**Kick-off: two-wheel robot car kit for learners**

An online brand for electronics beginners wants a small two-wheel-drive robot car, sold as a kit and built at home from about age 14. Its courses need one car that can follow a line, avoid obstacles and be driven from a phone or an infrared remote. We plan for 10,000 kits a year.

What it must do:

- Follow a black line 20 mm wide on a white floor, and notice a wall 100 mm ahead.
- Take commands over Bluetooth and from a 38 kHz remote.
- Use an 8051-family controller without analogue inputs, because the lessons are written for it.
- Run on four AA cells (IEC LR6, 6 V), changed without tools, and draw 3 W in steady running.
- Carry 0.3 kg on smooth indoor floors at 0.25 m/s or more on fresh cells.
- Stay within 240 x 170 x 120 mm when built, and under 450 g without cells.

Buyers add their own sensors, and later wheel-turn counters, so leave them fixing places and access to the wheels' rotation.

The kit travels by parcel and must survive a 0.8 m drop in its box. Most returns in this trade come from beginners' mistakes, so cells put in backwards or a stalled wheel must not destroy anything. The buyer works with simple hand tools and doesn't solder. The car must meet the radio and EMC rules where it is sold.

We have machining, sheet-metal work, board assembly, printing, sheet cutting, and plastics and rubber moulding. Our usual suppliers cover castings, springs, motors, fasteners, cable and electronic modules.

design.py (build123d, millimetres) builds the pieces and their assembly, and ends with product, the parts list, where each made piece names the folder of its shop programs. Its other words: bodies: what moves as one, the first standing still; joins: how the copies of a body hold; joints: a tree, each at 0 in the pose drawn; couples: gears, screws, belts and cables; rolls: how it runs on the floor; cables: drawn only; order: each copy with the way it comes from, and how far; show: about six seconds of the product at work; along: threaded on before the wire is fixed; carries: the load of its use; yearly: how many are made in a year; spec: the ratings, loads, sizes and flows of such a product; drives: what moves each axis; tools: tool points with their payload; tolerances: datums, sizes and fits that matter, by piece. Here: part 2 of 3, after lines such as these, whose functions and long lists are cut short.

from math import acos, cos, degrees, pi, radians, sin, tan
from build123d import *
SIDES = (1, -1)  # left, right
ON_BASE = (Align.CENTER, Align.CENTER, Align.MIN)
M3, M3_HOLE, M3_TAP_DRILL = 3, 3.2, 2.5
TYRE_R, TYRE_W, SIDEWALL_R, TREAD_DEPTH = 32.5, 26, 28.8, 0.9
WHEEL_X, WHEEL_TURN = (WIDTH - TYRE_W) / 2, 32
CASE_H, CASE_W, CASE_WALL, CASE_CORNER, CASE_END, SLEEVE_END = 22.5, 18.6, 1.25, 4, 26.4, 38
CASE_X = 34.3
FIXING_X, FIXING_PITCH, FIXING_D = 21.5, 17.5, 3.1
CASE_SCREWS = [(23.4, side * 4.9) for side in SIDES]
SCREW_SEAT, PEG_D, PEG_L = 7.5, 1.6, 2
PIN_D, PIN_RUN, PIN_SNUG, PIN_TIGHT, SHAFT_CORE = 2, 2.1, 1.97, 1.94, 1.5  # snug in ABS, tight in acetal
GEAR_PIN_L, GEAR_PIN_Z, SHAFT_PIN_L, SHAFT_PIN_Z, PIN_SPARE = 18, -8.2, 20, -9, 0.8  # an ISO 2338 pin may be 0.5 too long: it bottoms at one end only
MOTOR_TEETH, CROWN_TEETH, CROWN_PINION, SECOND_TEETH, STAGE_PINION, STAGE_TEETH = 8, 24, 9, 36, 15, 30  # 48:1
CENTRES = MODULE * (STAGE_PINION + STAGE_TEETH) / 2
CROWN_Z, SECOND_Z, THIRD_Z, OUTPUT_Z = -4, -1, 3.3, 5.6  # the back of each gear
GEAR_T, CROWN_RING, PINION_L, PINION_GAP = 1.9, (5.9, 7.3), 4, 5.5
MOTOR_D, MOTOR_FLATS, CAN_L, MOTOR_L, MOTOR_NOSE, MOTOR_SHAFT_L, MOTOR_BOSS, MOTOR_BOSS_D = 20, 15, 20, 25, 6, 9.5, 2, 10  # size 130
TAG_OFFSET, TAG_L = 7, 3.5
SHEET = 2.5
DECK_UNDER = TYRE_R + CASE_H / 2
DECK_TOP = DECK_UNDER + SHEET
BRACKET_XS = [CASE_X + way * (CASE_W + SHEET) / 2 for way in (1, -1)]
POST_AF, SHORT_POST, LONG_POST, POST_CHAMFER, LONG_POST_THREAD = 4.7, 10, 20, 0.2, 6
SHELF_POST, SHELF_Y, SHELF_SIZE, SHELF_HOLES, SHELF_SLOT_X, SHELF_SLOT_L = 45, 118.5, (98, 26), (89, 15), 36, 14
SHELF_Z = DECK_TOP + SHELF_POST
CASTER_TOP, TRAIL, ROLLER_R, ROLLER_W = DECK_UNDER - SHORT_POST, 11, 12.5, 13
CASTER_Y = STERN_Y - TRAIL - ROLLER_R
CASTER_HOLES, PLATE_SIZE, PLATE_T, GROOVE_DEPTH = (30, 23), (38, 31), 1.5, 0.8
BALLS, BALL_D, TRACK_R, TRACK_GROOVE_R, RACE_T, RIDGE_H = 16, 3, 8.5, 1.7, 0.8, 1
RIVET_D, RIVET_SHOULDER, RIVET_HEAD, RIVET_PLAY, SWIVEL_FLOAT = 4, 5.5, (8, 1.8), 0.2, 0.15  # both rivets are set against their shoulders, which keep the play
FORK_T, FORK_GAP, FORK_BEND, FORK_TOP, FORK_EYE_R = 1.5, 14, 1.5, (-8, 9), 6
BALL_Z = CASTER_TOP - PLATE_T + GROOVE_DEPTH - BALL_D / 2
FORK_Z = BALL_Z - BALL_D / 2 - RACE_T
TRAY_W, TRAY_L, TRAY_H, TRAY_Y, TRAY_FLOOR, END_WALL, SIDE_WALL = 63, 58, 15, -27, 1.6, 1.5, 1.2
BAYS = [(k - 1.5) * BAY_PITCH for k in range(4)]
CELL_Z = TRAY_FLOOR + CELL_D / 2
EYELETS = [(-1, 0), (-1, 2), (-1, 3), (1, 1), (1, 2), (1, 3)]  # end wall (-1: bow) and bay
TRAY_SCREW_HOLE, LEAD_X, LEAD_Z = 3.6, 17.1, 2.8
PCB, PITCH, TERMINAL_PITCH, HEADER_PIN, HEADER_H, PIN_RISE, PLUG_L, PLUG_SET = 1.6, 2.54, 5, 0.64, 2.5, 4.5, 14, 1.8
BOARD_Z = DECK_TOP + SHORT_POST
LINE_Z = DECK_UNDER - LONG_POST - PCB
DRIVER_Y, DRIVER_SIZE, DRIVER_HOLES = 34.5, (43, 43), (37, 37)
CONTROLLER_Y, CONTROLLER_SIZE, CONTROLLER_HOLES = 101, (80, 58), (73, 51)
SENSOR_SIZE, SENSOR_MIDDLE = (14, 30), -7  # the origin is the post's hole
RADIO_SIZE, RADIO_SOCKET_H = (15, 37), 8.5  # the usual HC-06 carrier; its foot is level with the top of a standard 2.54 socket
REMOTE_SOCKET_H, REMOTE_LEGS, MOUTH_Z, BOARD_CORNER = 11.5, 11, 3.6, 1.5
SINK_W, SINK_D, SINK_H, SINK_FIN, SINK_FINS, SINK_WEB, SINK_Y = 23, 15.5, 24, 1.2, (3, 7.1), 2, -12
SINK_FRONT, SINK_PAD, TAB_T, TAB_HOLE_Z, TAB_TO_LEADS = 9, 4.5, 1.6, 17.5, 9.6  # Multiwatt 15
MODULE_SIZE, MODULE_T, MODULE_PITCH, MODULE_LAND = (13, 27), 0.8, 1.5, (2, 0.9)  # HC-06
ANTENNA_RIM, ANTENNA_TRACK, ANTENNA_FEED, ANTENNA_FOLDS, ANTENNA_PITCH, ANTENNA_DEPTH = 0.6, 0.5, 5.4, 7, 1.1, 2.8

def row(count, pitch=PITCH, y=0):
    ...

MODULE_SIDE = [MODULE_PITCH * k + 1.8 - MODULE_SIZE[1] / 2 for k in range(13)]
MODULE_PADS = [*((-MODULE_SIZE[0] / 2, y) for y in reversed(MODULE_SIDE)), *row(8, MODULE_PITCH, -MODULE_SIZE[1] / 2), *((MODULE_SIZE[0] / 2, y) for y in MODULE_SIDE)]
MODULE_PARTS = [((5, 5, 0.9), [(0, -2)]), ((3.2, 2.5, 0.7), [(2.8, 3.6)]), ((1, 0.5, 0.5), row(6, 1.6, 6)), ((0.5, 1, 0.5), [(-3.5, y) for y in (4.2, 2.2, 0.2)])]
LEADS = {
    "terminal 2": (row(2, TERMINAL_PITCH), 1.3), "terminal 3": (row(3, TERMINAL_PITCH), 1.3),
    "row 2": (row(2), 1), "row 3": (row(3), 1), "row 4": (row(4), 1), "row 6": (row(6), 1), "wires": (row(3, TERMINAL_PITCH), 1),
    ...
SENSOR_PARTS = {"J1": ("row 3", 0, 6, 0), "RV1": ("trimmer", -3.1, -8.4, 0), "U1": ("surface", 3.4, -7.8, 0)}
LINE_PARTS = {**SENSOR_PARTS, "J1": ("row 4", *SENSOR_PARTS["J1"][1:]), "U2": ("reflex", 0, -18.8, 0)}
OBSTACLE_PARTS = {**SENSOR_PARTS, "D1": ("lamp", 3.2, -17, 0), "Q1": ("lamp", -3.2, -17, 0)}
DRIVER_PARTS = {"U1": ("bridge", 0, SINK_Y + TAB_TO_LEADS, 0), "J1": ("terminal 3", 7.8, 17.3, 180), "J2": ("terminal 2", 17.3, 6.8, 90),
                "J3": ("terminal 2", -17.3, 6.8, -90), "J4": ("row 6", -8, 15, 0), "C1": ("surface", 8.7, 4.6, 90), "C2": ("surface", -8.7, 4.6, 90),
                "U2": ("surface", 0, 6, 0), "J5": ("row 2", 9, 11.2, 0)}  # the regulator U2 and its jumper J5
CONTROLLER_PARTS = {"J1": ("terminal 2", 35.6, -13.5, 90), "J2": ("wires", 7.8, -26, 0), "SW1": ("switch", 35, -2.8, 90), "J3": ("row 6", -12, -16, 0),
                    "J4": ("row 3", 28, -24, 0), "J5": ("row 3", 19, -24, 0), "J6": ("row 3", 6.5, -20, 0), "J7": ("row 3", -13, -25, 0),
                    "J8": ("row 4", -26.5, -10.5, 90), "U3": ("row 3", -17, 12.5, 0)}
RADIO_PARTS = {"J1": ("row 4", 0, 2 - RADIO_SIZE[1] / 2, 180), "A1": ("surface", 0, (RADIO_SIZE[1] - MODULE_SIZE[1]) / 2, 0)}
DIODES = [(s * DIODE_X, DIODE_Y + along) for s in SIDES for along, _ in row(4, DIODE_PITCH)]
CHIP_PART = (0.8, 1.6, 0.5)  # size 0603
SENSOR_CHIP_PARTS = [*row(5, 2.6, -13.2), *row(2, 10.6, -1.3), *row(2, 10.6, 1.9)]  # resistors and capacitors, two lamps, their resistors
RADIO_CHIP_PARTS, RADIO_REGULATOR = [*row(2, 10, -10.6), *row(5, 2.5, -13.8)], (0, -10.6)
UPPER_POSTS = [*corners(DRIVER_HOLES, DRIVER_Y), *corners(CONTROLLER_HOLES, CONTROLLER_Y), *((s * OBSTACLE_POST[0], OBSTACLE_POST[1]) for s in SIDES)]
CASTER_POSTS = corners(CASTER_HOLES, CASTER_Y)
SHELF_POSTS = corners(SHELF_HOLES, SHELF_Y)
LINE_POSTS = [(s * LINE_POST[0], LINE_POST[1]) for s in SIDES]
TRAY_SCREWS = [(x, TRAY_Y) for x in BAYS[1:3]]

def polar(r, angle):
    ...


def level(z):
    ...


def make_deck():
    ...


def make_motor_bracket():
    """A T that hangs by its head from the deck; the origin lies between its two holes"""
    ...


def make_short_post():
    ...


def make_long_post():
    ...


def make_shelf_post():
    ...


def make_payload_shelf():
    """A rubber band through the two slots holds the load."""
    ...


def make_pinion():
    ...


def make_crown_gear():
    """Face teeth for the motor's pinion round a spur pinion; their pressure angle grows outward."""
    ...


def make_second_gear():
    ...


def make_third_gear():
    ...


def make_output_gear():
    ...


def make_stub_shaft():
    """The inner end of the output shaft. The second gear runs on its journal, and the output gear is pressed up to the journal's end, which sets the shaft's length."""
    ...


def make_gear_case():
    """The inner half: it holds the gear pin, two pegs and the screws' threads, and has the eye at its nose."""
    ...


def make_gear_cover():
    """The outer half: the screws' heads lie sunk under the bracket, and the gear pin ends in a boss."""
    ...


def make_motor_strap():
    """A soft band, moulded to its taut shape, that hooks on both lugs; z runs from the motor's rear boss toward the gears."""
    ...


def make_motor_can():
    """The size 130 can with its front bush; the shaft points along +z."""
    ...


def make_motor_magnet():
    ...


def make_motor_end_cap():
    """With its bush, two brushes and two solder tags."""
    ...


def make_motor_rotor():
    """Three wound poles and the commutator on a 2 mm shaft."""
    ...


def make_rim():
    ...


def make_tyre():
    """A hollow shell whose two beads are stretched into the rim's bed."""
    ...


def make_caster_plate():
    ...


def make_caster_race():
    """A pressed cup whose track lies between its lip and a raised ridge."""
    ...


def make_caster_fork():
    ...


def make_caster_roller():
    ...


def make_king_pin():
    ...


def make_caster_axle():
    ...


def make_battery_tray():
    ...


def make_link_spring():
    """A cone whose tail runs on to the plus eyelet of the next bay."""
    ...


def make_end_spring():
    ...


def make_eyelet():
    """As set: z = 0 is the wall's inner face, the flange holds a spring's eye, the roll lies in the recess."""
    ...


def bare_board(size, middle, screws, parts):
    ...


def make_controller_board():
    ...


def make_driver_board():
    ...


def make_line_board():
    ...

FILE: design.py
def make_obstacle_board():
    return bare_board(SENSOR_SIZE, SENSOR_MIDDLE, [(0, 0)], OBSTACLE_PARTS)


def make_radio_board():
    """The carrier, with its 3.3 V regulator, level shifter and lamp under the module's foot."""
    with BuildPart() as carrier:
        add(bare_board(RADIO_SIZE, 0, [], RADIO_PARTS))
        with Locations(level(PCB)):
            with Locations(*RADIO_CHIP_PARTS):
                Box(*CHIP_PART, align=ON_BASE)
            with Locations(RADIO_REGULATOR):
                Box(2.9, 1.6, 1.1, align=ON_BASE)  # SOT-23-5
    return carrier.part


def sink_outline():
    """The extruded section: y = 0 is the face that the chip lies on; six fins point to the bow, the outer two also back."""
    fin, edge = SINK_FIN / 2, SINK_W / 2
    half = [(SINK_FINS[0] - fin, -SINK_PAD)]
    for k, x in enumerate(SINK_FINS):
        half += [(x - fin, -SINK_WEB)] * (k > 0) + [(x - fin, -SINK_FRONT), (x + fin, -SINK_FRONT), (x + fin, -SINK_WEB)]
    half += [(edge - SINK_FIN, -SINK_WEB), (edge - SINK_FIN, -SINK_FRONT), (edge, -SINK_FRONT), (edge, SINK_D - SINK_FRONT), (edge - SINK_FIN, SINK_D - SINK_FRONT), (edge - SINK_FIN, 0)]
    return half + [(-x, y) for x, y in reversed(half)]


def make_heat_sink():
    with BuildPart() as sink:
        with BuildSketch():
            Polygon(*sink_outline(), align=None)
        extrude(amount=SINK_H)
        with Locations(Plane((0, 0, TAB_HOLE_Z), z_dir=(0, 1, 0))):
            Hole(M3 / 2, SINK_FRONT)
    return sink.part


# ---------------------------------------------------------------- bought parts on the boards; z = 0 is the board's face

LEAD_END = -3


def make_bridge_chip():
    """L298N in Multiwatt 15, upright; the origin lies amid its outer row of leads."""
    with BuildPart() as chip:
        with Locations((0, -TAB_TO_LEADS, 3.5)):
            Box(20, 4.6, 10.7, align=(Align.CENTER, Align.MIN, Align.MIN))
            Box(20, TAB_T, 17.3, align=(Align.CENTER, Align.MIN, Align.MIN))
        with Locations(Plane((0, 0, TAB_HOLE_Z), z_dir=(0, 1, 0))):
            Hole(1.85, SINK_D)
        for x, y in LEADS["bridge"][0]:
            with BuildSketch(Plane.YZ.offset(x)):
                knee = 3 if y else 1.5
                Polygon((y - 0.25, LEAD_END), (y + 0.25, LEAD_END), (y + 0.25, knee + 0.5), (-6.2 - bool(y) * 0.3, knee + 0.5), (-6.2 - bool(y) * 0.3, 4), (-7, 4), (-7, knee), (y - 0.25, knee), align=None)
            extrude(amount=0.35, both=True)
    return chip.part


def gull_wings(places, width, root, toe, height):
    """Surface-mount leads along +y, from the body's side down to their feet."""
    foil, heel = 0.25, (root + toe) / 2
    with BuildPart() as leads:
        for x, _ in places:
            with BuildSketch(Plane.YZ.offset(x)):
                Polygon((root, height - foil), (heel - foil, height - foil), (heel - foil / 2, 0), (toe, 0), (toe, foil), (heel + foil / 2, foil), (heel, height), (root, height), align=None)
            extrude(amount=width / 2, both=True)
    return leads.part


def make_comparator():
    """LM393 in SOIC-8."""
    with BuildPart() as chip:
        add(gull_wings(row(4, PITCH / 2), 0.4, 1.8, 3, 1))
        mirror(about=Plane.XZ)
        with Locations((0, 0, 0.15)):
            Box(4.9, 3.9, 1.45, align=ON_BASE)
        chamfer(chip.edges().group_by(Axis.Z)[-1], 0.25)
    return chip.part


def make_regulator():
    """78M05 in TO-252"""
    with BuildPart() as chip:
        Box(6.5, 6.1, 2.3, align=ON_BASE)
        with Locations((0, -3.5)):
            Box(5.3, 1, 0.5, align=ON_BASE)
        add(gull_wings(row(2, 4.6), 0.8, 3, 5.8, 1.5))
    return chip.part


def make_flyback_diode():
    """Size SMA, with its leads folded under."""
    with BuildPart() as diode:
        Box(4.3, 2.6, 2.2, align=ON_BASE)
        chamfer(diode.edges().group_by(Axis.Z)[-1], 0.2)
        Box(5.2, 1.5, 1.2, align=ON_BASE)
    return diode.part


def make_chip_part():
    with BuildPart() as part:
        Box(*CHIP_PART, align=ON_BASE)
    return part.part


def terminal_block(ways):
    """KF301, pitch 5; the wires come from -y."""
    with BuildPart() as block:
        with BuildSketch(Plane.YZ):
            Polygon((-3.8, 0), (3.8, 0), (3.8, 6.5), (2.4, 10), (-2.6, 10), (-3.8, 7.5), align=None)
        extrude(amount=ways * TERMINAL_PITCH / 2, both=True)
        with Locations((-ways * TERMINAL_PITCH / 2, 2.3, 0)):
            Box(1.2, 1, 6.5, align=ON_BASE)  # the tongue that links blocks in a row
        with Locations(*row(ways, TERMINAL_PITCH)):
            with Locations((0, -1, 1)):
                Box(3.6, 6, 5, align=ON_BASE, mode=Mode.SUBTRACT)
            with Locations((0, 0, 6)):
                Cylinder(1.85, 5, align=ON_BASE, mode=Mode.SUBTRACT)
            Cylinder(0.5, 3, mode=Mode.SUBTRACT)
    return block.part


def make_terminal_clamp():
    with BuildPart() as clamp:
        with Locations((0, -0.4, 1)):
            Box(3.6, 4.8, 5, align=ON_BASE)
        with Locations((0, 0, 6)):
            Cylinder(1.7, 2.8, align=ON_BASE)
        with Locations((0, 0, LEAD_END)):
            Cylinder(0.5, 1 - LEAD_END, align=ON_BASE)
        with Locations((0, 0, 8.8)):
            Box(4, 0.6, 1.2, mode=Mode.SUBTRACT)
        with Locations((0, -1.5, MOUTH_Z)):
            Cylinder(1.2, 4, rotation=(90, 0, 0), mode=Mode.SUBTRACT)
    return clamp.part


def pin_header(ways):
    with BuildPart() as header:
        Box(ways * PITCH, PITCH, HEADER_H, align=ON_BASE)
        with Locations(*((x, y, LEAD_END) for x, y in row(ways))):
            Box(HEADER_PIN, HEADER_PIN, HEADER_H + 6 - LEAD_END, align=ON_BASE)
    return header.part


def header_base(ways):
    with BuildPart() as base:
        with BuildSketch():
            with Locations(*row(ways)):
                RectangleRounded(PITCH - 0.05, PITCH, 0.5)
            Rectangle((ways - 1) * PITCH, PITCH - 0.8)
            with Locations(*row(ways)):
                Rectangle(HEADER_PIN, HEADER_PIN, mode=Mode.SUBTRACT)
        extrude(amount=HEADER_H)
    return base.part


def make_angled_pin():
    with BuildPart() as pin:
        with BuildLine(Plane.YZ):
            FilletPolyline((0, LEAD_END), (0, PIN_RISE), (PLUG_SET + 6, PIN_RISE), radius=1)
        with BuildSketch(level(LEAD_END)):
            Rectangle(HEADER_PIN, HEADER_PIN)
        sweep()
    return pin.part


def jumper_plug(ways):
    """Crimp sockets at pitch 2.54: the pins go in at z = 0, the wires leave at the top."""
    with BuildPart() as plug:
        Box(ways * PITCH, PITCH, PLUG_L, align=ON_BASE)
        with Locations(*row(ways)):
            Box(HEADER_PIN - 0.02, HEADER_PIN - 0.02, 6.5, align=ON_BASE, mode=Mode.SUBTRACT)
            with Locations((0, 0, PLUG_L)):
                Box(1.8, 1.8, 6, mode=Mode.SUBTRACT)
            with Locations((0, -PITCH / 2, 6)):
                Box(1.3, 0.8, 2.4, mode=Mode.SUBTRACT)
        with Locations(*(place for s in SIDES for place in row(ways - 1, y=s * PITCH / 2))):
            Box(0.2, 0.4, PLUG_L, align=ON_BASE, mode=Mode.SUBTRACT)
    return plug.part


def pin_socket(ways, height, lead):
    with BuildPart() as socket:
        Box(ways * PITCH, PITCH, height, align=ON_BASE)
        with Locations(*row(ways)):
            with Locations((0, 0, LEAD_END)):
                Box(HEADER_PIN, 0.4, -LEAD_END, align=ON_BASE)
            with Locations((0, 0, height)):
                Box(lead - 0.02, lead - 0.02, 13, mode=Mode.SUBTRACT)
    return socket.part


def make_remote_receiver():
    """A shielded 38 kHz receiver on long legs; z = 0 is the socket's top."""
    with BuildPart() as receiver:
        with Locations((0, 0, REMOTE_LEGS)):
            Box(6.6, 3.4, 7.4, align=ON_BASE)
        with Locations((0, -1.2, REMOTE_LEGS + 4.2)):
            Sphere(2.3, rotation=(90, 0, 0), arc_size1=0)
        with Locations(*((x, y, -6) for x, y in row(3))):
            Box(0.5, 0.5, REMOTE_LEGS + 6, align=ON_BASE)
    return receiver.part


def make_trimmer():
    """Size 3362P."""
    with BuildPart() as trimmer:
        with Locations((0, 0.4, 0)):
            Box(6.8, 6.8, 4.8, align=ON_BASE)
            chamfer(trimmer.edges().group_by(Axis.Z)[-1], 0.2)
            with Locations((0, 0, 4.8)):
                Hole(1.5, 1.5)
        with Locations(*((x, y, LEAD_END) for x, y in LEADS["trimmer"][0])):
            Cylinder(0.25, -LEAD_END, align=ON_BASE)
    return trimmer.part


def make_trimmer_rotor():
    with BuildPart() as rotor:
        with Locations((0, 0.4, 3.3)):
            Cylinder(1.5, 1.4, align=ON_BASE)
        with Locations((0, 0.4, 4.7)):
            for turn in (0, 90):
                Box(2.2, 0.55, 1.6, rotation=(0, 0, turn), mode=Mode.SUBTRACT)
    return rotor.part


REFLEX_GAP, REFLEX_H, LENS_R, LENS_X = 3.6, 3.6, 1.7, 2.3  # TCRT5000 under its board
LENS_Z = -PCB - REFLEX_GAP - REFLEX_H


def make_reflex_sensor():
    """The housing with the phototransistor at its chamfered end, -x, and the emitter's seat at +x."""
    with BuildPart() as sensor:
        with Locations((0, 0, LENS_Z)):
            Box(10.2, 5.8, REFLEX_H, align=ON_BASE)
            chamfer(sensor.edges().filter_by(Axis.Z).group_by(Axis.X)[0], 1.4)
            with Locations((0, 0, -1.8)):
                Box(0.9, 4, 1.8, align=ON_BASE)  # the wall between the lenses
            with Locations((-LENS_X, 0)):
                Sphere(LENS_R)
            with Locations((LENS_X, 0)):
                Cylinder(LENS_R, REFLEX_H - 0.6, align=ON_BASE, mode=Mode.SUBTRACT)
        with Locations(*((0, s * 2.3, -PCB - REFLEX_GAP) for s in SIDES)):
            Box(1.8, 1.2, REFLEX_GAP, align=ON_BASE)  # feet
    return sensor.part


def make_reflex_emitter():
    with BuildPart() as emitter:
        with Locations((LENS_X, 0, LENS_Z - LENS_R)):
            Cylinder(LENS_R, LENS_R + REFLEX_H - 0.6, align=ON_BASE)
        fillet(emitter.edges().group_by(Axis.Z)[0], LENS_R - 0.1)
    return emitter.part


def make_reflex_lead():
    with BuildPart() as lead:
        with Locations((0, 0, -PCB - REFLEX_GAP)):
            Box(0.5, 0.5, PCB + REFLEX_GAP + 1, align=ON_BASE)
    return lead.part


def make_bent_diode():
    """A 5 mm package that lies on the board and looks along -y."""
    flange_r, set_back = 2.9, 1.6
    with BuildPart() as diode:
        with BuildSketch(level(flange_r)) as section:
            Polygon((0, -set_back), (0, -set_back - 8.6), (2.5, -set_back - 8.6), (2.5, -set_back - 1), (flange_r, -set_back - 1), (flange_r, -set_back), align=None)
            fillet(section.vertices().group_by(Axis.Y)[0].sort_by(Axis.X)[-1], 2.4)
        revolve(axis=Axis((0, 0, flange_r), (0, 1, 0)))
        for x, y in LEADS["lamp"][0]:
            with BuildSketch(Plane.YZ.offset(x)):
                Polygon((-0.25, LEAD_END), (0.25, LEAD_END), (0.25, flange_r + 0.25), (-set_back, flange_r + 0.25), (-set_back, flange_r - 0.25), (-0.25, flange_r - 0.25), align=None)
            extrude(amount=0.25, both=True)
    return diode.part


def make_can_capacitor():
    """Surface mount, 8 x 10."""
    with BuildPart() as can:
        Box(8.3, 8.3, 1, align=ON_BASE)
        with BuildSketch(Plane.XZ) as section:
            Polygon((0, 1), (4, 1), (4, 2), (3.6, 2.5), (4, 3), (4, 10.5), (0, 10.5), align=None)
            fillet(section.vertices().group_by(Axis.Y)[-1].sort_by(Axis.X)[-1], 0.6)
        revolve(axis=Axis.Z)
    return can.part


def make_switch_body():
    """Latching, 8 x 8, two poles."""
    with BuildPart() as body:
        Box(8, 8, 8.5, align=ON_BASE)
        chamfer(body.edges().group_by(Axis.Z)[-1], 0.4)
        with Locations((0, 0, 8.5)):
            Box(4.4, 4.4, 8, mode=Mode.SUBTRACT)
        with Locations(*row(2, 8)):
            Box(0.8, 5, 4.5, align=ON_BASE, mode=Mode.SUBTRACT)
        with Locations(*((x, y, LEAD_END) for x, y in LEADS["switch"][0])):
            Box(0.6, 0.4, -LEAD_END, align=ON_BASE)
    return body.part


def make_switch_knob():
    with BuildPart() as knob:
        for z, size, height in ((6.5, (4.4, 4.4), 4.5), (11, (2.4, 2), 1), (12, (3, 2.6), 2.2)):
            with Locations((0, 0, z)):
                Box(*size, height, align=ON_BASE)
    return knob.part


def make_radio_module():
    """HC-06 with its half-hole edge pads, radio chip, crystal, chip parts and the meander antenna at +y."""
    top, edge, hanging = MODULE_SIZE[1] / 2 - ANTENNA_RIM, MODULE_SIZE[0] / 2 - ANTENNA_RIM, (Align.MIN, Align.MAX)
    with BuildPart() as module:
        with BuildSketch():
            Rectangle(*MODULE_SIZE)
        extrude(amount=MODULE_T)
        with BuildSketch(level(MODULE_T)):
            with Locations((-edge, top)):
                Rectangle(ANTENNA_TRACK, ANTENNA_FEED, align=hanging)
                Rectangle(2 * edge, ANTENNA_TRACK, align=hanging)
                Rectangle(ANTENNA_FOLDS * ANTENNA_PITCH + ANTENNA_TRACK, ANTENNA_DEPTH, align=hanging)
            with Locations(*((ANTENNA_TRACK + ANTENNA_PITCH * k - edge, top - ANTENNA_TRACK * (k % 2)) for k in range(ANTENNA_FOLDS))):
                Rectangle(ANTENNA_PITCH - ANTENNA_TRACK, ANTENNA_DEPTH - ANTENNA_TRACK, align=hanging, mode=Mode.SUBTRACT)
            for x, y in MODULE_PADS:
                with Locations((x, y)):
                    Rectangle(*MODULE_LAND, rotation=0 if y in MODULE_SIDE else 90)
            Rectangle(*MODULE_SIZE, mode=Mode.INTERSECT)
        extrude(amount=0.1, dir=(0, 0, 1))
        with Locations(*MODULE_PADS):
            Cylinder(0.3, 2 * MODULE_T, align=ON_BASE, mode=Mode.SUBTRACT)
        for size, places in MODULE_PARTS:
            with Locations(level(MODULE_T)), Locations(*places):
                Box(*size, align=ON_BASE)
    return module.part


# ---------------------------------------------------------------- standard parts

def pan_screw(d, length, head_d, head_h, point):
    with BuildPart() as screw:
        with BuildSketch(Plane.XZ):
            with BuildLine():
                Polyline((0, head_h), (0, -length), (d / 2 - min(point, 0.4 * d), -length), (d / 2, point - length), (d / 2, 0), (head_d / 2, 0), (head_d / 2, 0.42 * head_h))
                RadiusArc((0.28 * head_d, head_h), (head_d / 2, 0.42 * head_h), 0.36 * head_d)
                Line((0, head_h), (0.28 * head_d, head_h))
            make_face()
        revolve(axis=Axis.Z)
        with BuildSketch(level(head_h)):
            for turn in (0, 90):
                Rectangle(0.52 * head_d, 0.13 * head_d, rotation=turn)
        extrude(amount=-0.6 * head_h, mode=Mode.SUBTRACT)
    return screw.part


def make_motor_screw():
    """ISO 7380 M3 x 30: its low head leaves the wheel room"""
    with BuildPart() as screw:
        with BuildSketch(Plane.XZ):
            with BuildLine():
                side = Polyline((1.2, 1.65), (0, 1.65), (0, -30), (1.15, -30), (M3 / 2, -29.65), (M3 / 2, 0), (2.85, 0), (2.85, 0.25))
                RadiusArc(side @ 0, side @ 1, 3)
            make_face()
        revolve(axis=Axis.Z)
        with BuildSketch(screw.faces().sort_by(Axis.Z)[-1]):
            RegularPolygon(1, 6, major_radius=False)
        extrude(amount=-1.05, mode=Mode.SUBTRACT)
    return screw.part


def make_countersunk_screw():
    """ISO 10642 M3 x 8."""
    with BuildPart() as screw:
        with BuildSketch(Plane.XZ):
            Polygon((0, 0), (0, -8), (1.2, -8), (M3 / 2, -7.7), (M3 / 2, -1.86), (3.36, 0), align=None)
        revolve(axis=Axis.Z)
        with BuildSketch():
            RegularPolygon(1, 6, major_radius=False)
        extrude(amount=-1.3, mode=Mode.SUBTRACT)
    return screw.part


def make_nut():
    """ISO 4032 M3."""
    with BuildPart() as nut:
        with BuildSketch():
            RegularPolygon(2.75, 6, major_radius=False)
            Circle(M3 / 2, mode=Mode.SUBTRACT)
        extrude(amount=2.4)
    return nut.part


def dowel(length):
    with BuildPart() as pin:
        Cylinder(PIN_D / 2, length, align=ON_BASE)
        chamfer(pin.edges().filter_by(GeomType.CIRCLE), 0.2)
    return pin.part


def make_ball():
    with BuildPart() as ball:
        Sphere(BALL_D / 2)
    return ball.part


# ---------------------------------------------------------------- places

FLIP = Rot(180, 0, 0)
GEARBOXES = [Plane((s * CASE_X, 0, TYRE_R), x_dir=(0, 1, 0), z_dir=(s, 0, 0)).location for s in SIDES]
MOTORS = [box * Plane((CASE_END, 0, 0), x_dir=(0, 1, 0), z_dir=(-1, 0, 0)).location for box in GEARBOXES]
STAGE, SECOND_STAGE, CROWN_STAGE = STAGE_TEETH / STAGE_PINION, SECOND_TEETH / CROWN_PINION, CROWN_TEETH / MOTOR_TEETH
THIRD_TURN = -STAGE * WHEEL_TURN
SECOND_TURN = -STAGE * THIRD_TURN
CROWN_TURN = -SECOND_STAGE * SECOND_TURN
ROTOR_TURN = 180 / MOTOR_TEETH - CROWN_STAGE * CROWN_TURN
WHEELS = [box * Pos(0, 0, WHEEL_X - CASE_X) * Rot(0, 0, WHEEL_TURN) for box in GEARBOXES]
FIXINGS = [Plane((s * CASE_X, FIXING_X, TYRE_R + up * FIXING_PITCH / 2), x_dir=(0, 0, 1), z_dir=(s, 0, 0)).location for s in SIDES for up in (1, -1)]
CASTER, TRAY = Pos(0, CASTER_Y, 0), Pos(0, TRAY_Y, DECK_TOP)
AXLE = CASTER * Plane((0, TRAIL, ROLLER_R), x_dir=(0, 1, 0), z_dir=(1, 0, 0)).location
DRIVER, CONTROLLER = Pos(0, DRIVER_Y, BOARD_Z), Pos(0, CONTROLLER_Y, BOARD_Z)
LINE_BOARDS = [Pos(x, y, LINE_Z) for x, y in LINE_POSTS]
OBSTACLE_BOARDS = [Pos(x, y, BOARD_Z) for x, y in UPPER_POSTS[-2:]]
SENSORS = LINE_BOARDS + OBSTACLE_BOARDS
RADIO_Z = BOARD_Z + PCB + RADIO_SOCKET_H + RADIO_SIZE[1] / 2
RADIO = Plane((CONTROLLER_PARTS["J8"][1] - PIN_RISE - PCB, CONTROLLER_Y + CONTROLLER_PARTS["J8"][2], RADIO_Z), x_dir=(0, 1, 0), z_dir=(1, 0, 0)).location


def on_board(board, part):
    kind, x, y, angle = part
    return board * Pos(x, y, PCB) * Rot(0, 0, angle)


def in_bay(end, bay):
    """On the inner face of an end wall, looking along the cell."""
    return TRAY * Plane((BAYS[bay], end * (TRAY_L / 2 - END_WALL + 0.08), CELL_Z), x_dir=(1, 0, 0), z_dir=(0, -end, 0)).location


MOTOR_TERMINALS = [on_board(DRIVER, DRIVER_PARTS[name]) for name in ("J2", "J3")]
SUPPLY_TERMINAL, BATTERY_TERMINAL = on_board(DRIVER, DRIVER_PARTS["J1"]), on_board(CONTROLLER, CONTROLLER_PARTS["J1"])
# Left motor, right motor, the driver's supply (+12V, GND, +5V), battery
CLAMPS = [place * Pos(*lead) for place, ways in (*((t, 2) for t in MOTOR_TERMINALS), (SUPPLY_TERMINAL, 3), (BATTERY_TERMINAL, 2)) for lead in row(ways, TERMINAL_PITCH)]
SENSOR_HEADERS = [on_board(board, SENSOR_PARTS["J1"]) for board in SENSORS]
RADIO_HEADER = on_board(RADIO, RADIO_PARTS["J1"])
INPUT_HEADERS = [on_board(CONTROLLER, CONTROLLER_PARTS[name]) for name in ("J4", "J6", "J5", "J7")]  # in the order of the sensors
MOTOR_HEADERS = [on_board(DRIVER, DRIVER_PARTS["J4"]), on_board(CONTROLLER, CONTROLLER_PARTS["J3"])]
SENSOR_WAYS = (4, 4, 3, 3)  # a line sensor's fourth pin, its analogue output, stays bare
SENSOR_PLUGS = [place * Pos((3 - ways) * PITCH / 2, PLUG_SET, PIN_RISE) * Rot(-90, 0, 0) for place, ways in zip(SENSOR_HEADERS, SENSOR_WAYS)]
INPUT_PLUGS = [place * Pos(0, 0, HEADER_H) for place in INPUT_HEADERS]
MOTOR_PLUGS = [place * Pos(0, 0, HEADER_H) for place in MOTOR_HEADERS]
REFLEXES = [on_board(board, LINE_PARTS["U2"]) for board in LINE_BOARDS]
DECK_SCREWS = [*(Pos(x, y, DECK_UNDER) * FLIP for x, y in UPPER_POSTS), *(Pos(x, y, DECK_TOP) for x, y in CASTER_POSTS + LINE_POSTS)]
BOARD_SCREWS = [*(Pos(x, y, BOARD_Z + PCB) for x, y in UPPER_POSTS), *(Pos(x, y, CASTER_TOP - PLATE_T) * FLIP for x, y in CASTER_POSTS), *(board * FLIP for board in LINE_BOARDS)]
SHELF_SCREWS = [*(Pos(x, y, DECK_UNDER) * FLIP for x, y in SHELF_POSTS), *(Pos(x, y, SHELF_Z + SHEET) for x, y in SHELF_POSTS)]

if __name__ == "__main__":
    bracket, short_post, long_post, shelf_post = make_motor_bracket(), make_short_post(), make_long_post(), make_shelf_post()
    case, cover, strap = make_gear_case(), make_gear_cover(), make_motor_strap()
    pinion, crown, second, third, output, stub = make_pinion(), make_crown_gear(), make_second_gear(), make_third_gear(), make_output_gear(), make_stub_shaft()
    can, magnet, end_cap, rotor = make_motor_can(), make_motor_magnet(), make_motor_end_cap(), make_motor_rotor()
    gear_pin, shaft_pin, rim, tyre, ball = dowel(GEAR_PIN_L), dowel(SHAFT_PIN_L), make_rim(), make_tyre(), make_ball()
    link_spring, eyelet, line_board, obstacle_board = make_link_spring(), make_eyelet(), make_line_board(), make_obstacle_board()
    terminal, clamp, capacitor, trimmer, trimmer_rotor = terminal_block(2), make_terminal_clamp(), make_can_capacitor(), make_trimmer(), make_trimmer_rotor()
    reflex, reflex_emitter, reflex_lead, diode = make_reflex_sensor(), make_reflex_emitter(), make_reflex_lead(), make_bent_diode()
    comparator, chip_part, flyback_diode = make_comparator(), make_chip_part(), make_flyback_diode()
    angled_pin, line_header, sensor_header = make_angled_pin(), header_base(4), header_base(3)
    input_header, motor_header, sensor_plug, motor_plug = pin_header(3), pin_header(6), jumper_plug(3), jumper_plug(6)
    short_screw, long_screw, case_screw = pan_screw(M3, 6, 5.6, 2.4, 0.35), make_motor_screw(), pan_screw(2, 12, 3.8, 1.65, 1.6)
    tray_screw, nut = make_countersunk_screw(), make_nut()
    assembly = Compound(children=[
        Pos(0, 0, DECK_UNDER) * make_deck(),  # Deck-1
        *[Plane((s * x - SHEET / 2, FIXING_X, TYRE_R), x_dir=(0, 1, 0), z_dir=(1, 0, 0)).location * bracket for s in SIDES for x in BRACKET_XS],  # Motor bracket
        *[box * FLIP * case for box in GEARBOXES],  # Gear case
        *[box * cover for box in GEARBOXES],  # Gear cover
        *[box * Pos(CENTRES, 0, GEAR_PIN_Z) * gear_pin for box in GEARBOXES],  # Gear pin
        *[box * Pos(0, 0, SHAFT_PIN_Z) * shaft_pin for box in GEARBOXES],  # Shaft pin
        *[box * Pos(CENTRES, 0, CROWN_Z) * Rot(0, 0, CROWN_TURN) * crown for box in GEARBOXES],  # Crown gear
        *[box * Pos(0, 0, SECOND_Z) * Rot(0, 0, SECOND_TURN + 180) * second for box in GEARBOXES],  # Second gear
        *[box * Pos(CENTRES, 0, THIRD_Z) * Rot(0, 0, THIRD_TURN) * third for box in GEARBOXES],  # Third gear
        *[box * Rot(0, 0, WHEEL_TURN) * output for box in GEARBOXES],  # Output gear
        *[box * Rot(0, 0, WHEEL_TURN) * FLIP * stub for box in GEARBOXES],  # Stub shaft
        *[box * Pos(x, y, SCREW_SEAT) * case_screw for box in GEARBOXES for x, y in CASE_SCREWS],  # Case screw
        *[motor * can for motor in MOTORS],  # Motor can
        *[motor * Rot(0, 0, turn) * magnet for motor in MOTORS for turn in (0, 180)],  # Motor magnet
        *[motor * end_cap for motor in MOTORS],  # Motor end cap
        *[motor * Rot(0, 0, ROTOR_TURN) * rotor for motor in MOTORS],  # Motor rotor
        *[motor * Pos(0, 0, PINION_GAP) * Rot(0, 0, ROTOR_TURN) * pinion for motor in MOTORS],  # Pinion
        *[motor * Pos(0, 0, -MOTOR_L - MOTOR_BOSS) * Rot(0, 0, 90) * strap for motor in MOTORS],  # Motor strap
        *[place * Pos(0, 0, CASE_W / 2 + SHEET) * long_screw for place in FIXINGS],  # Motor screw
        *[place * Pos(0, 0, -CASE_W / 2 - SHEET) * FLIP * nut for place in FIXINGS],  # Nut
        *[place * rim for place in WHEELS],  # Rim
        *[place * tyre for place in WHEELS],  # Tyre
        CASTER * Pos(0, 0, CASTER_TOP - PLATE_T) * make_caster_plate(),  # Caster plate-1
        CASTER * Pos(0, 0, FORK_Z) * make_caster_race(),  # Caster race-1
        CASTER * Pos(0, 0, FORK_Z) * make_caster_fork(),  # Caster fork-1
        *[CASTER * Pos(*polar(TRACK_R, 360 * k / BALLS), BALL_Z) * ball for k in range(BALLS)],  # Ball
        CASTER * Pos(0, 0, CASTER_TOP + SWIVEL_FLOAT) * make_king_pin(),  # King pin-1
        AXLE * make_caster_roller(),  # Caster roller-1
        AXLE * Pos(0, 0, FORK_GAP / 2 + FORK_T) * make_caster_axle(),  # Caster axle-1
        TRAY * make_battery_tray(),  # Battery tray-1
        *[in_bay(end, bay) * link_spring for end, bay in ((1, 0), (-1, 1), (1, 2))],  # Link spring
        in_bay(-1, 3) * make_end_spring(),  # End spring-1
        *[in_bay(end, bay) * eyelet for end, bay in EYELETS],  # Eyelet
        *[Pos(x, y, DECK_TOP + TRAY_FLOOR) * tray_screw for x, y in TRAY_SCREWS],  # Tray screw
        *[Pos(x, y, DECK_UNDER) * FLIP * nut for x, y in TRAY_SCREWS],  # Nut
        *[Pos(x, y, DECK_TOP) * short_post for x, y in UPPER_POSTS],  # Short post
        *[Pos(x, y, CASTER_TOP) * short_post for x, y in CASTER_POSTS],  # Short post
        *[Pos(x, y, LINE_Z + PCB) * long_post for x, y in LINE_POSTS],  # Long post
        *[Pos(x, y, DECK_TOP) * shelf_post for x, y in SHELF_POSTS],  # Shelf post
        Pos(0, SHELF_Y, SHELF_Z) * make_payload_shelf(),  # Payload shelf-1
        *[place * short_screw for place in DECK_SCREWS + BOARD_SCREWS + SHELF_SCREWS],  # Post screw
        DRIVER * make_driver_board(),  # Driver board-1
        on_board(DRIVER, DRIVER_PARTS["U1"]) * make_bridge_chip(),  # Bridge chip-1
        DRIVER * Pos(0, SINK_Y, PCB) * make_heat_sink(),  # Heat sink-1
        DRIVER * Pos(0, SINK_Y + TAB_T, PCB + TAB_HOLE_Z) * Rot(-90, 0, 0) * short_screw,  # Sink screw-1
        *[on_board(DRIVER, DRIVER_PARTS[name]) * capacitor for name in ("C1", "C2")],  # Capacitor
        *[DRIVER * Pos(x, y, PCB) * flyback_diode for x, y in DIODES],  # Flyback diode
        on_board(DRIVER, DRIVER_PARTS["U2"]) * make_regulator(),  # Driver regulator-1
        on_board(DRIVER, DRIVER_PARTS["J5"]) * pin_header(2),  # Regulator header-1
        *[place * terminal for place in MOTOR_TERMINALS],  # Motor terminal
        SUPPLY_TERMINAL * terminal_block(3),  # Supply terminal-1
        *[place * clamp for place in CLAMPS[:-2]],  # Driver clamp
        MOTOR_HEADERS[0] * motor_header,  # Driver header-1
        CONTROLLER * make_controller_board(),  # Controller board-1
        BATTERY_TERMINAL * terminal,  # Battery terminal-1
        *[place * clamp for place in CLAMPS[-2:]],  # Terminal clamp
        on_board(CONTROLLER, CONTROLLER_PARTS["SW1"]) * make_switch_body(),  # Power switch-1
        on_board(CONTROLLER, CONTROLLER_PARTS["SW1"]) * make_switch_knob(),  # Power switch knob-1
        *[place * input_header for place in INPUT_HEADERS],  # Input header

        MOTOR_HEADERS[1] * motor_header,  # Drive header-1
        on_board(CONTROLLER, CONTROLLER_PARTS["J8"]) * pin_socket(4, RADIO_SOCKET_H, HEADER_PIN),  # Radio socket-1
        on_board(CONTROLLER, CONTROLLER_PARTS["U3"]) * pin_socket(3, REMOTE_SOCKET_H, 0.5),  # Remote socket-1
        on_board(CONTROLLER, CONTROLLER_PARTS["U3"]) * Pos(0, 0, REMOTE_SOCKET_H) * make_remote_receiver(),  # Remote receiver-1
        RADIO * make_radio_board(),  # Radio board-1
        on_board(RADIO, RADIO_PARTS["A1"]) * make_radio_module(),  # Radio module-1
        RADIO_HEADER * header_base(4),  # Radio header-1
        *[RADIO_HEADER * Pos(*lead) * angled_pin for lead in row(4)],  # Radio pin
        *[place * line_board for place in LINE_BOARDS],  # Line board
        *[on_board(board, SENSOR_PARTS["RV1"]) * trimmer for board in LINE_BOARDS],  # Line trimmer
        *[on_board(board, SENSOR_PARTS["RV1"]) * trimmer_rotor for board in LINE_BOARDS],  # Line trimmer rotor
        *[on_board(board, SENSOR_PARTS["U1"]) * comparator for board in LINE_BOARDS],  # Line comparator
        *[board * Pos(x, y, PCB) * chip_part for board in LINE_BOARDS for x, y in SENSOR_CHIP_PARTS],  # Line chip part
        *[place * reflex for place in REFLEXES],  # Reflex sensor
        *[place * reflex_emitter for place in REFLEXES],  # Reflex emitter
        *[place * Pos(*lead) * reflex_lead for place in REFLEXES for lead in LEADS["reflex"][0]],  # Reflex lead
        *[place * line_header for place in SENSOR_HEADERS[:2]],  # Line header
        *[place * Pos(*lead) * angled_pin for place in SENSOR_HEADERS[:2] for lead in row(4)],  # Line pin
        *[place * obstacle_board for place in OBSTACLE_BOARDS],  # Obstacle board
        *[on_board(board, SENSOR_PARTS["RV1"]) * trimmer for board in OBSTACLE_BOARDS],  # Obstacle trimmer
        *[on_board(board, SENSOR_PARTS["RV1"]) * trimmer_rotor for board in OBSTACLE_BOARDS],  # Obstacle trimmer rotor
        *[on_board(board, SENSOR_PARTS["U1"]) * comparator for board in OBSTACLE_BOARDS],  # Obstacle comparator
        *[board * Pos(x, y, PCB) * chip_part for board in OBSTACLE_BOARDS for x, y in SENSOR_CHIP_PARTS],  # Obstacle chip part
        *[on_board(board, OBSTACLE_PARTS["D1"]) * diode for board in OBSTACLE_BOARDS],  # Infrared emitter
        *[on_board(board, OBSTACLE_PARTS["Q1"]) * diode for board in OBSTACLE_BOARDS],  # Phototransistor
        *[place * sensor_header for place in SENSOR_HEADERS[2:]],  # Obstacle header
        *[place * Pos(*lead) * angled_pin for place in SENSOR_HEADERS[2:] for lead in row(3)],  # Obstacle pin
        *[place * sensor_plug for place in SENSOR_PLUGS + INPUT_PLUGS],  # Sensor plug
        *[place * motor_plug for place in MOTOR_PLUGS],  # Drive plug
    ])


# ---------------------------------------------------------------- wiring

JUMPER_D, POWER_D = 1.3, 1.5  # 26 AWG ribbon, 22 AWG
COLOURS = {"green": "#1f9d55", "blue": "#2846b8", "purple": "#6f3a9c", "grey": "#85858a", "white": "#efefef", "black": "#1a1a1a", "brown": "#94664c", "red": "#d81f26", "orange": "#e8791e"}


def spot(place, x=0, y=0, z=0):
    return (place * Pos(x, y, z)).position


def wire(colour, d, *points):
    """A smooth run through the points, straight out of both ends."""
    points = [Vector(p) for p in points]
    legs = [(b - a).normalized() for a, b in zip(points, points[1:])]
    ways = [legs[0], legs[0], *((a + b).normalized() for a, b in zip(legs[1:-2], legs[2:-1])), legs[-1], legs[-1]]
    return {"d": d, "finish": COLOURS[colour] + " plastic", "through": [["frame", [round(v, 2) for v in p], [round(v, 3) for v in way]] for p, way in zip(points, ways)]}


def ribbon(colours, start, end, *route):
    """Wires side by side from plug to plug; each point of the route is x, y, z of their middle and their spacing along x."""
    wires = []
    for colour, (k, _) in zip(colours.split(), row(len(colours.split()), 1)):
        ends = [[spot(plug, k * PITCH, 0, PLUG_L + out) for out in (-2.5, 1)] for plug in (start, end)]
        wires.append(wire(colour, JUMPER_D, *ends[0], *((x + k * spacing, y, z) for x, y, z, spacing in route), *ends[1][::-1]))
    return wires


def mouth(clamp):
    """Out of a terminal."""
    return [spot(CLAMPS[clamp], 0, y, MOUTH_Z) for y in (0, -4.5)]


def motor_lead(colour, side, clamp, up):
    tag = Vector(side * CASE_X, CASE_END + MOTOR_L + TAG_L, TYRE_R + up * TAG_OFFSET)
    lag = mouth(clamp)[0].Y - DRIVER_Y - DRIVER_PARTS["J2"][2]
    x = side * (38.5 - lag / 2.5)
    down = [(side * 37.5, 60.8, 44.5)] if up > 0 else [(side * 39.3, 63, 45), (side * 38, 63.5, 33)]
    return wire(colour, POWER_D, *mouth(clamp), (side * (31 - lag / 2.5), 43.5 + lag, 60), (x - side * 1.5, 53 + lag / 2, 54), *down, tag + Vector(0, 1, 0), tag - Vector(0, 0.2, 0))


def battery_lead(colour, bay, clamp, lag):
    """From the eyelet's rim down the end wall, then aft in the corner under the cell"""
    x, bow, stern, floor = LEAD_X * BAYS[bay] / abs(BAYS[bay]), TRAY_Y - TRAY_L / 2 + END_WALL + 1.3, TRAY_Y + TRAY_L / 2, DECK_TOP + LEAD_Z
    y = mouth(clamp)[0].Y
    route = [(6 + 3.6 * lag, 26, floor), (8.2 + 1.8 * lag, 50, floor + lag), (12 + lag, 72, 51 - 1.6 * lag), (24, 82 + lag, 51 - 1.6 * lag), (38, y - 1, 50.5 - 1.6 * lag), (45 + lag, y, 56)]
    eyelet, corner = Vector(BAYS[bay], bow, DECK_TOP + CELL_Z), Vector(x, bow, floor)
    return wire(colour, POWER_D, *(eyelet + (corner - eyelet) * share for share in (0.43, 0.88)), (x, bow + 1.6, floor), (x, bow + 6, floor),
                (x, stern - 6, floor), (x, stern + 1, floor), (x * 0.6 + 1, stern + 9, floor), *route, *mouth(clamp)[::-1])


def switched_lead(colour, pad, clamp, height):
    """From under the controller to the driver's supply terminal; the three leads cross at unlike heights"""
    hole = on_board(CONTROLLER, CONTROLLER_PARTS["J2"]) * Pos(*LEADS["wires"][0][pad])
    start, end = spot(hole).X, mouth(clamp)[0].X
    route = [(start + (end - start) * share, y, z) for share, y, z in ((0.08, 70.6, 52.5), (0.5, 65.5, height), (0.92, 60.5, 60.5))]
    return wire(colour, POWER_D, spot(hole, z=-PCB), spot(hole, z=-PCB - 0.5), *route, *mouth(clamp)[::-1])


def sensor_route(side, lane, *ahead):
    """Under the deck between the gearmotors"""
    return [(side * lane, 44, 33, 1.4), (side * lane, 10, 33, 1.4), *((side * x, y, z, spacing) for x, y, z, spacing in ahead)]


TO_LINE = ((9, -8, 31, 1.5), (18, -24, 28.6, 2))
TO_OBSTACLE = ((13, -8, 36, 1.6), (17, -19, 37, 1.8), (26, -24, 37.5, 1.8), (35, -21, 40, 1.6), (38, -17, 46, 1.4), (39.5, -17, 55, 1.6))
CABLES = [
    *ribbon("green blue purple grey white black", MOTOR_PLUGS[0], MOTOR_PLUGS[1],
            (-8, 50.5, 85, 2), (-7, 57, 96, 1.7), (-6, 69, 101, 1.6), (-6, 82, 97, 1.6), (-8, 88, 87, 1.8)),
    *ribbon("white grey purple", INPUT_PLUGS[0], SENSOR_PLUGS[0],
            (27, 72, 80, 1.8), (25.5, 66, 76, 1.5), (25.5, 62.5, 62, 1.4), (25.8, 62, 46, 1.4), (21.5, 60, 35, 1.6), (11, 54, 30, 1.8), *sensor_route(1, 4, *TO_LINE)),
    *ribbon("purple grey white", INPUT_PLUGS[1], SENSOR_PLUGS[1],
            (7.5, 82.5, 87, 1.8), (8, 74, 97, 1.4), (8, 63, 91, 1.4), (11, 60.5, 77, 1.4), (16, 62, 63, 1.4), (16, 62, 46, 1.4), (9, 58.5, 38, 1.6), *sensor_route(-1, 3, *TO_LINE)),
    *ribbon("purple grey white", INPUT_PLUGS[2], SENSOR_PLUGS[2],
            (21.5, 73.5, 81.5, 1.8), (28.5, 67.5, 80.5, 1.6), (33, 64.5, 64, 1.4), (31, 63, 46, 1.4), (26, 62, 32, 1.6), (16, 56, 27, 1.8), *sensor_route(1, 11, *TO_OBSTACLE)),
    *ribbon("white black brown", INPUT_PLUGS[3], SENSOR_PLUGS[3],
            (-14, 73, 83, 1.8), (-18, 65, 83, 1.6), (-23, 62, 70, 1.4), (-26, 62, 46, 1.4), (-23, 61, 35, 1.6), (-15, 55, 31, 1.8), *sensor_route(-1, 11, *TO_OBSTACLE)),
    motor_lead("black", 1, 0, -1), motor_lead("red", 1, 1, 1), motor_lead("red", -1, 2, 1), motor_lead("black", -1, 3, -1),
    battery_lead("red", 0, 7, 0), battery_lead("black", 3, 8, 1),
    switched_lead("red", 0, 4, 59.5), switched_lead("black", 1, 5, 53),
    switched_lead("orange", 2, 6, 56.5),  # 5 V for the bridges' logic
]


# ---------------------------------------------------------------- product

def copies(piece, first, last=None):
    return [f"{piece}-{n}" for n in range(first, (last or first) + 1)]


def put(names, way=None, travel=15, **words):
    return {"put": names, **({"from": list(way), "travel": travel} if way else {}), **words}


def made(folder, material, finish, **words):
    return {"folder": folder, "material": material, "finish": finish, **words}


def bought(name, finish, material, grams, **words):
    return {"bought": name, "finish": finish, "material": material, "grams": grams, **words}


def tapped(start, end):
    return {"male": False, "d": M3, "pitch": 0.5, "from": list(start), "to": list(end)}


def held(d, z, band):
    """A diameter about the piece's z axis, to plus or minus band."""
    return {"at": [0, 0, round(z, 2)], "d": round(d, 2), "size": [-band, band]}


def standoff(length, grams, *threads):
    return bought(f"hexagonal brass standoff M3 x {length}, female, {POST_AF} across flats", "brass", "brass", grams, threads=[tapped((0, 0, a), (0, 0, b)) for a, b in threads])


UP, DOWN, AHEAD, ASTERN = (0, 0, 1), (0, 0, -1), (0, -1, 0), (0, 1, 0)
YELLOW, BLACK, WHITE, BLUE = "#f7d114 plastic", "black plastic", "white plastic", "#2f62cf plastic"
MOTOR = "brushed DC motor 130, 3 to 6 V, 9600 rpm, 1.2 A stalled"
TERMINAL, SWITCH = "screw terminal KF301 5.0, 10 A", "latching push switch 8 x 8, 0.3 A"
DRIVER_MODULE = "L298N motor driver module 43 x 43, dual H-bridge, 5 to 35 V, 2 A a bridge, with heat sink"
LINE_MODULE = "infrared line sensor module with TCRT5000 and LM393, 3.3 to 5 V, 30 mA"
OBSTACLE_MODULE = "infrared obstacle sensor module FC-51 with LM393, 3.3 to 5 V, 30 mA"
RADIO_MODULE = "Bluetooth serial module HC-06 on its carrier 37 x 15, 3.6 to 6 V, 30 mA"
SWIVEL_CASTER, HOLDER = "swivel caster 25 with ball race and plate 38 x 31", "battery holder for 4 x AA, 6 V, with leads, keyed against reversed cells"
SENSOR_PINS = [copies(f"{kind} pin", ways * (n - 1) + 1, ways * n) for kind, ways in (("Line", 4), ("Obstacle", 3)) for n in (1, 2)]
RADIO_PINS = copies("Radio pin", 1, 4)
DRIVES = [("left", 1, 1), ("right", -1, 2)]  # name, side, number of its copies


def gearmotor_steps(side, n):
    out, into = (side, 0, 0), (-side, 0, 0)
    motor = [*copies("Motor can", n), *copies("Motor magnet", 2 * n - 1, 2 * n), *copies("Motor end cap", n), *copies("Motor rotor", n)]
    return [
        put(copies("Gear case", n)), put(copies("Gear pin", n), out),
        {"group": f"shaft {n}", "steps": [put(copies("Stub shaft", n)), put(copies("Shaft pin", n), out)]}, put([f"@shaft {n}"], out, 25),
        put(copies("Crown gear", n), out),
        {"group": f"motor {n}", "steps": [put(motor), put(copies("Pinion", n), AHEAD)]}, put([f"@motor {n}"], out, 20),
        *(put(copies(gear, n), out, 20) for gear in ("Second gear", "Third gear", "Output gear")),
        put(copies("Gear cover", n), out, 25), put(copies("Case screw", 2 * n - 1, 2 * n), out), put(copies("Motor strap", n), ASTERN, 30),
    ]


def sensor_unit(kind, n, pins, *optics):
    count = len(SENSOR_CHIP_PARTS)
    return [*(f"{kind} {part}-{n}" for part in ("board", "trimmer", "trimmer rotor", "comparator", "header")), *copies(f"{kind} chip part", count * (n - 1) + 1, count * n), *pins, *optics]


DRIVER_UNIT = ["Driver board-1", "Bridge chip-1", "Heat sink-1", "Sink screw-1", *copies("Capacitor", 1, 2), *copies("Flyback diode", 1, len(DIODES)), "Driver regulator-1",
               "Regulator header-1", *copies("Motor terminal", 1, 2), "Supply terminal-1", *copies("Driver clamp", 1, 7), "Driver header-1"]
ORDER = [
    put(["Deck-1"]),
    put(copies("Short post", 1, 10), UP), put(copies("Post screw", 1, 10), DOWN),
    put(copies("Short post", 11, 14) + copies("Long post", 1, 2), DOWN), put(copies("Post screw", 11, 16), UP),
    put(copies("Motor bracket", 1, 4), UP, 35),
    *(step for name, side, n in DRIVES for step in (
        {"group": f"{name} gearmotor", "steps": gearmotor_steps(side, n)}, put([f"@{name} gearmotor"], DOWN, 30),
        *(s for k in (2 * n - 1, 2 * n) for s in (put(copies("Nut", k), DOWN, 30), put(copies("Motor screw", k), (side, 0, 0), 35))))),
    put(["Caster plate-1", "Caster race-1", "Caster fork-1", "King pin-1", "Caster axle-1", "Caster roller-1", *copies("Ball", 1, BALLS)], DOWN),
    put(copies("Post screw", 27, 30), DOWN),
    put(["Battery tray-1", *copies("Link spring", 1, 3), "End spring-1", *copies("Eyelet", 1, 6)], UP), put(copies("Tray screw", 1, 2), UP, 25), put(copies("Nut", 5, 6), DOWN),
    put(DRIVER_UNIT, UP), put(copies("Post screw", 17, 20), UP),
    {"group": "controller", "steps": [
        put(["Controller board-1"]), put(["Battery terminal-1", *copies("Terminal clamp", 1, 2)], UP), put(["Power switch-1", "Power switch knob-1"], UP),
        put(copies("Input header", 1, 4) + ["Drive header-1", "Radio socket-1", "Remote socket-1"], UP)]},
    put(["@controller"], UP), put(copies("Post screw", 21, 24), UP),
    *(step for n in (1, 2) for step in (
        put(sensor_unit("Line", n, SENSOR_PINS[n - 1], f"Reflex sensor-{n}", f"Reflex emitter-{n}", *copies("Reflex lead", 4 * n - 3, 4 * n)), DOWN), put(copies("Post screw", 30 + n), DOWN),
        put(sensor_unit("Obstacle", n, SENSOR_PINS[n + 1], f"Infrared emitter-{n}", f"Phototransistor-{n}"), UP), put(copies("Post screw", 24 + n), UP))),
    put(copies("Sensor plug", 1, 4), ASTERN, 8), put(copies("Sensor plug", 5, 8) + copies("Drive plug", 1, 2), UP), put(["Remote receiver-1"], UP),
    put(["Radio board-1", "Radio module-1", "Radio header-1", *RADIO_PINS], UP),
    put(copies("Shelf post", 1, 4), UP), put(copies("Post screw", 33, 36), DOWN), put(["Payload shelf-1"], UP), put(copies("Post screw", 37, 40), UP),
    *(step for name, side, n in DRIVES for step in (
        {"group": f"{name} wheel", "steps": [put(copies("Rim", n)), put(copies("Tyre", n), (side, 0, 0), 30)]}, put([f"@{name} wheel"], (side, 0, 0)))),
]

SOLDERED = [*copies("Terminal clamp", 1, 2), "Power switch-1", *copies("Input header", 1, 4), "Drive header-1", "Radio socket-1", "Remote socket-1"]
PRESSED = [
    *((f"{a}-{n}", f"{b}-{n}") for n in (1, 2) for a, b in (
        ("Gear pin", "Gear case"), ("Shaft pin", "Stub shaft"), ("Shaft pin", "Output gear"), ("Pinion", "Motor rotor"), ("Rim", "Output gear"))),
    # Plugs and sockets hold by their contact springs and come off by hand
    ("Drive plug-1", "Driver header-1"), ("Drive plug-2", "Drive header-1"),
    *((f"Sensor plug-{n}", pin) for n in range(1, 5) for pin in SENSOR_PINS[n - 1][:3]),
    *((f"Sensor plug-{n + 4}", f"Input header-{n}") for n in range(1, 5)),
    *(("Radio socket-1", pin) for pin in RADIO_PINS), ("Remote receiver-1", "Remote socket-1"),
]
TRAIN = [("third gear", "wheel", -STAGE, "Third gear", "Output gear"), ("second gear", "third gear", -STAGE, "Second gear", "Third gear"),
         ("crown gear", "second gear", -SECOND_STAGE, "Crown gear", "Second gear")]

product = {
    "name": "Two-wheel smart robot car kit",
    "yearly": 10000,
    "pieces": {
        "Deck": made("deck", "acrylic", "clear"),
        "Payload shelf": made("payload_shelf", "acrylic", "clear"),
        "Motor bracket": made("motor_bracket", "acrylic", "clear"),
        "Gear case": made("gear_case", "ABS", YELLOW),
        "Gear cover": made("gear_cover", "ABS", YELLOW),
        "Pinion": made("pinion", "acetal (POM)", WHITE),
        "Crown gear": made("crown_gear", "acetal (POM)", WHITE),
        "Second gear": made("second_gear", "PA6", WHITE),  # runs on the acetal journal
        "Third gear": made("third_gear", "acetal (POM)", WHITE),
        "Output gear": made("output_gear", "acetal (POM)", WHITE),
        "Stub shaft": made("stub_shaft", "acetal (POM)", WHITE),
        "Motor strap": made("motor_strap", "TPE", "clear", flexible=True),
        "Rim": made("rim", "ABS", YELLOW),
        "Tyre": made("tyre", "rubber NR", "black rubber"),
        "Controller board": made("controller_board", "FR4", "green"),
        "Motor can": bought(MOTOR, "zinc steel", "steel", 6.5),
        "Motor magnet": bought(MOTOR, "dark grey", "ferrite", 1.9),
        "Motor end cap": bought(MOTOR, BLACK, "PA6", 1.2),
        "Motor rotor": bought(MOTOR, "steel", "steel", 5.5),
        "Gear pin": {"bought": f"ISO2338 2x{GEAR_PIN_L}"},
        "Shaft pin": {"bought": f"ISO2338 2x{SHAFT_PIN_L}"},
        "Case screw": {"bought": "TAPPING 2x12"},
        "Motor screw": {"bought": "ISO7380 M3x30", "finish": "nickel"},
        "Post screw": {"bought": "ISO7045 M3x6", "finish": "nickel"},
        "Tray screw": {"bought": "ISO10642 M3x8"},
        "Nut": {"bought": "ISO4032 M3"},
        "Short post": standoff(SHORT_POST, 1, (0, SHORT_POST)),
        "Long post": standoff(LONG_POST, 2.2, (0, LONG_POST_THREAD), (LONG_POST, LONG_POST - LONG_POST_THREAD)),
        "Shelf post": standoff(SHELF_POST, 5.2, (0, LONG_POST_THREAD), (SHELF_POST, SHELF_POST - LONG_POST_THREAD)),
        "Caster plate": bought(SWIVEL_CASTER, "zinc steel", "steel", 13),
        "Caster race": bought(SWIVEL_CASTER, "zinc steel", "steel", 2.8),
        "Caster fork": bought(SWIVEL_CASTER, "zinc steel", "steel", 9.6),
        "Ball": bought(SWIVEL_CASTER, "chrome", "steel", 0.11),
        "King pin": bought(SWIVEL_CASTER, "zinc steel", "steel", 1.6),
        "Caster axle": bought(SWIVEL_CASTER, "zinc steel", "steel", 3.6),
        "Caster roller": bought(SWIVEL_CASTER, WHITE, "PP", 2.5),
        "Battery tray": bought(HOLDER, BLACK, "ABS", 10),
        "Link spring": bought(HOLDER, "nickel", "spring steel", 0.3),
        "End spring": bought(HOLDER, "nickel", "spring steel", 0.27),
        "Eyelet": bought(HOLDER, "brass", "brass", 0.2),
        "Driver board": bought(DRIVER_MODULE, "#c9302c plastic", "FR4", 5.4),
        "Heat sink": bought(DRIVER_MODULE, "black anodised", "aluminium", 8, threads=[tapped((0, 0, TAB_HOLE_Z), (0, -SINK_PAD, TAB_HOLE_Z))]),
        "Sink screw": bought(DRIVER_MODULE, "nickel", "steel", 0.7),
        "Bridge chip": bought(DRIVER_MODULE, BLACK, "epoxy", 5),
        "Capacitor": bought(DRIVER_MODULE, "aluminium", "aluminium", 0.9),
        "Flyback diode": bought(DRIVER_MODULE, BLACK, "epoxy", 0.06),
        "Driver regulator": bought(DRIVER_MODULE, BLACK, "epoxy", 0.3),
        "Regulator header": bought(DRIVER_MODULE, BLACK, "PBT-GF30", 0.13),
        "Motor terminal": bought(DRIVER_MODULE, "#3f7fe0 plastic", "PA6", 0.6),
        "Supply terminal": bought(DRIVER_MODULE, "#3f7fe0 plastic", "PA6", 0.9),
        "Driver clamp": bought(DRIVER_MODULE, "nickel", "brass", 0.5),
        "Driver header": bought(DRIVER_MODULE, BLACK, "PBT-GF30", 0.4),
        "Battery terminal": bought(TERMINAL, "#2438c0 plastic", "PA6", 0.6),
        "Terminal clamp": bought(TERMINAL, "nickel", "brass", 0.5),
        "Power switch": bought(SWITCH, WHITE, "PA6", 0.6),
        "Power switch knob": bought(SWITCH, "#2b9bf0 plastic", "acetal (POM)", 0.15),
        "Input header": bought("pin header 2.54, 3 ways, 3 A", BLACK, "PBT-GF30", 0.2),
        "Drive header": bought("pin header 2.54, 6 ways, 3 A", BLACK, "PBT-GF30", 0.4),
        "Radio socket": bought("socket 2.54, 4 ways, 8.5 high", BLACK, "PBT-GF30", 0.4),
        "Remote socket": bought("elevated socket 2.54, 3 ways", BLACK, "PBT-GF30", 0.4),
        "Remote receiver": bought("infrared remote receiver VS1838B, 38 kHz, 5 V", "nickel", "steel", 0.5),
        "Radio board": bought(RADIO_MODULE, "#1b6f95 plastic", "FR4", 1.7),
        "Radio module": bought(RADIO_MODULE, "#2a62a8 plastic", "FR4", 0.7),
        "Radio header": bought(RADIO_MODULE, BLACK, "PBT-GF30", 0.1),
        "Radio pin": bought(RADIO_MODULE, "tin", "brass", 0.05),
        **{f"{kind} {part}": bought(module, *words) for kind, module in (("Line", LINE_MODULE), ("Obstacle", OBSTACLE_MODULE)) for part, *words in (
            ("board", "#1f4596 plastic", "FR4", 1.2), ("trimmer", BLUE, "PBT-GF30", 0.4), ("trimmer rotor", "light grey plastic", "PA6", 0.02),
            ("comparator", BLACK, "epoxy", 0.07), ("chip part", "tin", "ceramic", 0.002), ("header", BLACK, "PBT-GF30", 0.1), ("pin", "tin", "brass", 0.05))},
        "Reflex sensor": bought(LINE_MODULE, BLACK, "PC", 0.3),
        "Reflex emitter": bought(LINE_MODULE, "#5b9bd5 plastic", "epoxy", 0.05),
        "Reflex lead": bought(LINE_MODULE, "tin", "copper", 0.01),
        "Infrared emitter": bought(OBSTACLE_MODULE, "clear", "epoxy", 0.3),
        "Phototransistor": bought(OBSTACLE_MODULE, BLACK, "epoxy", 0.3),
        "Sensor plug": bought("jumper plug 2.54, 3 ways, 3 A", BLACK, "PA6", 0.5),
        "Drive plug": bought("jumper plug 2.54, 6 ways, 3 A", BLACK, "PA6", 1),
    },
    "bodies": {
        "frame": ["Deck-1"],
        **{f"{name} {body}": [f"{piece}-{n}" for piece in pieces] for name, side, n in DRIVES for body, pieces in (
            ("wheel", ("Rim", "Tyre", "Output gear", "Shaft pin", "Stub shaft")), ("third gear", ("Third gear",)), ("second gear", ("Second gear",)),
            ("crown gear", ("Crown gear",)), ("rotor", ("Motor rotor", "Pinion")))},
        "caster swivel": ["Caster fork-1", "Caster race-1", "King pin-1", "Caster axle-1", *copies("Ball", 1, BALLS)],
        "caster roller": ["Caster roller-1"],
    },
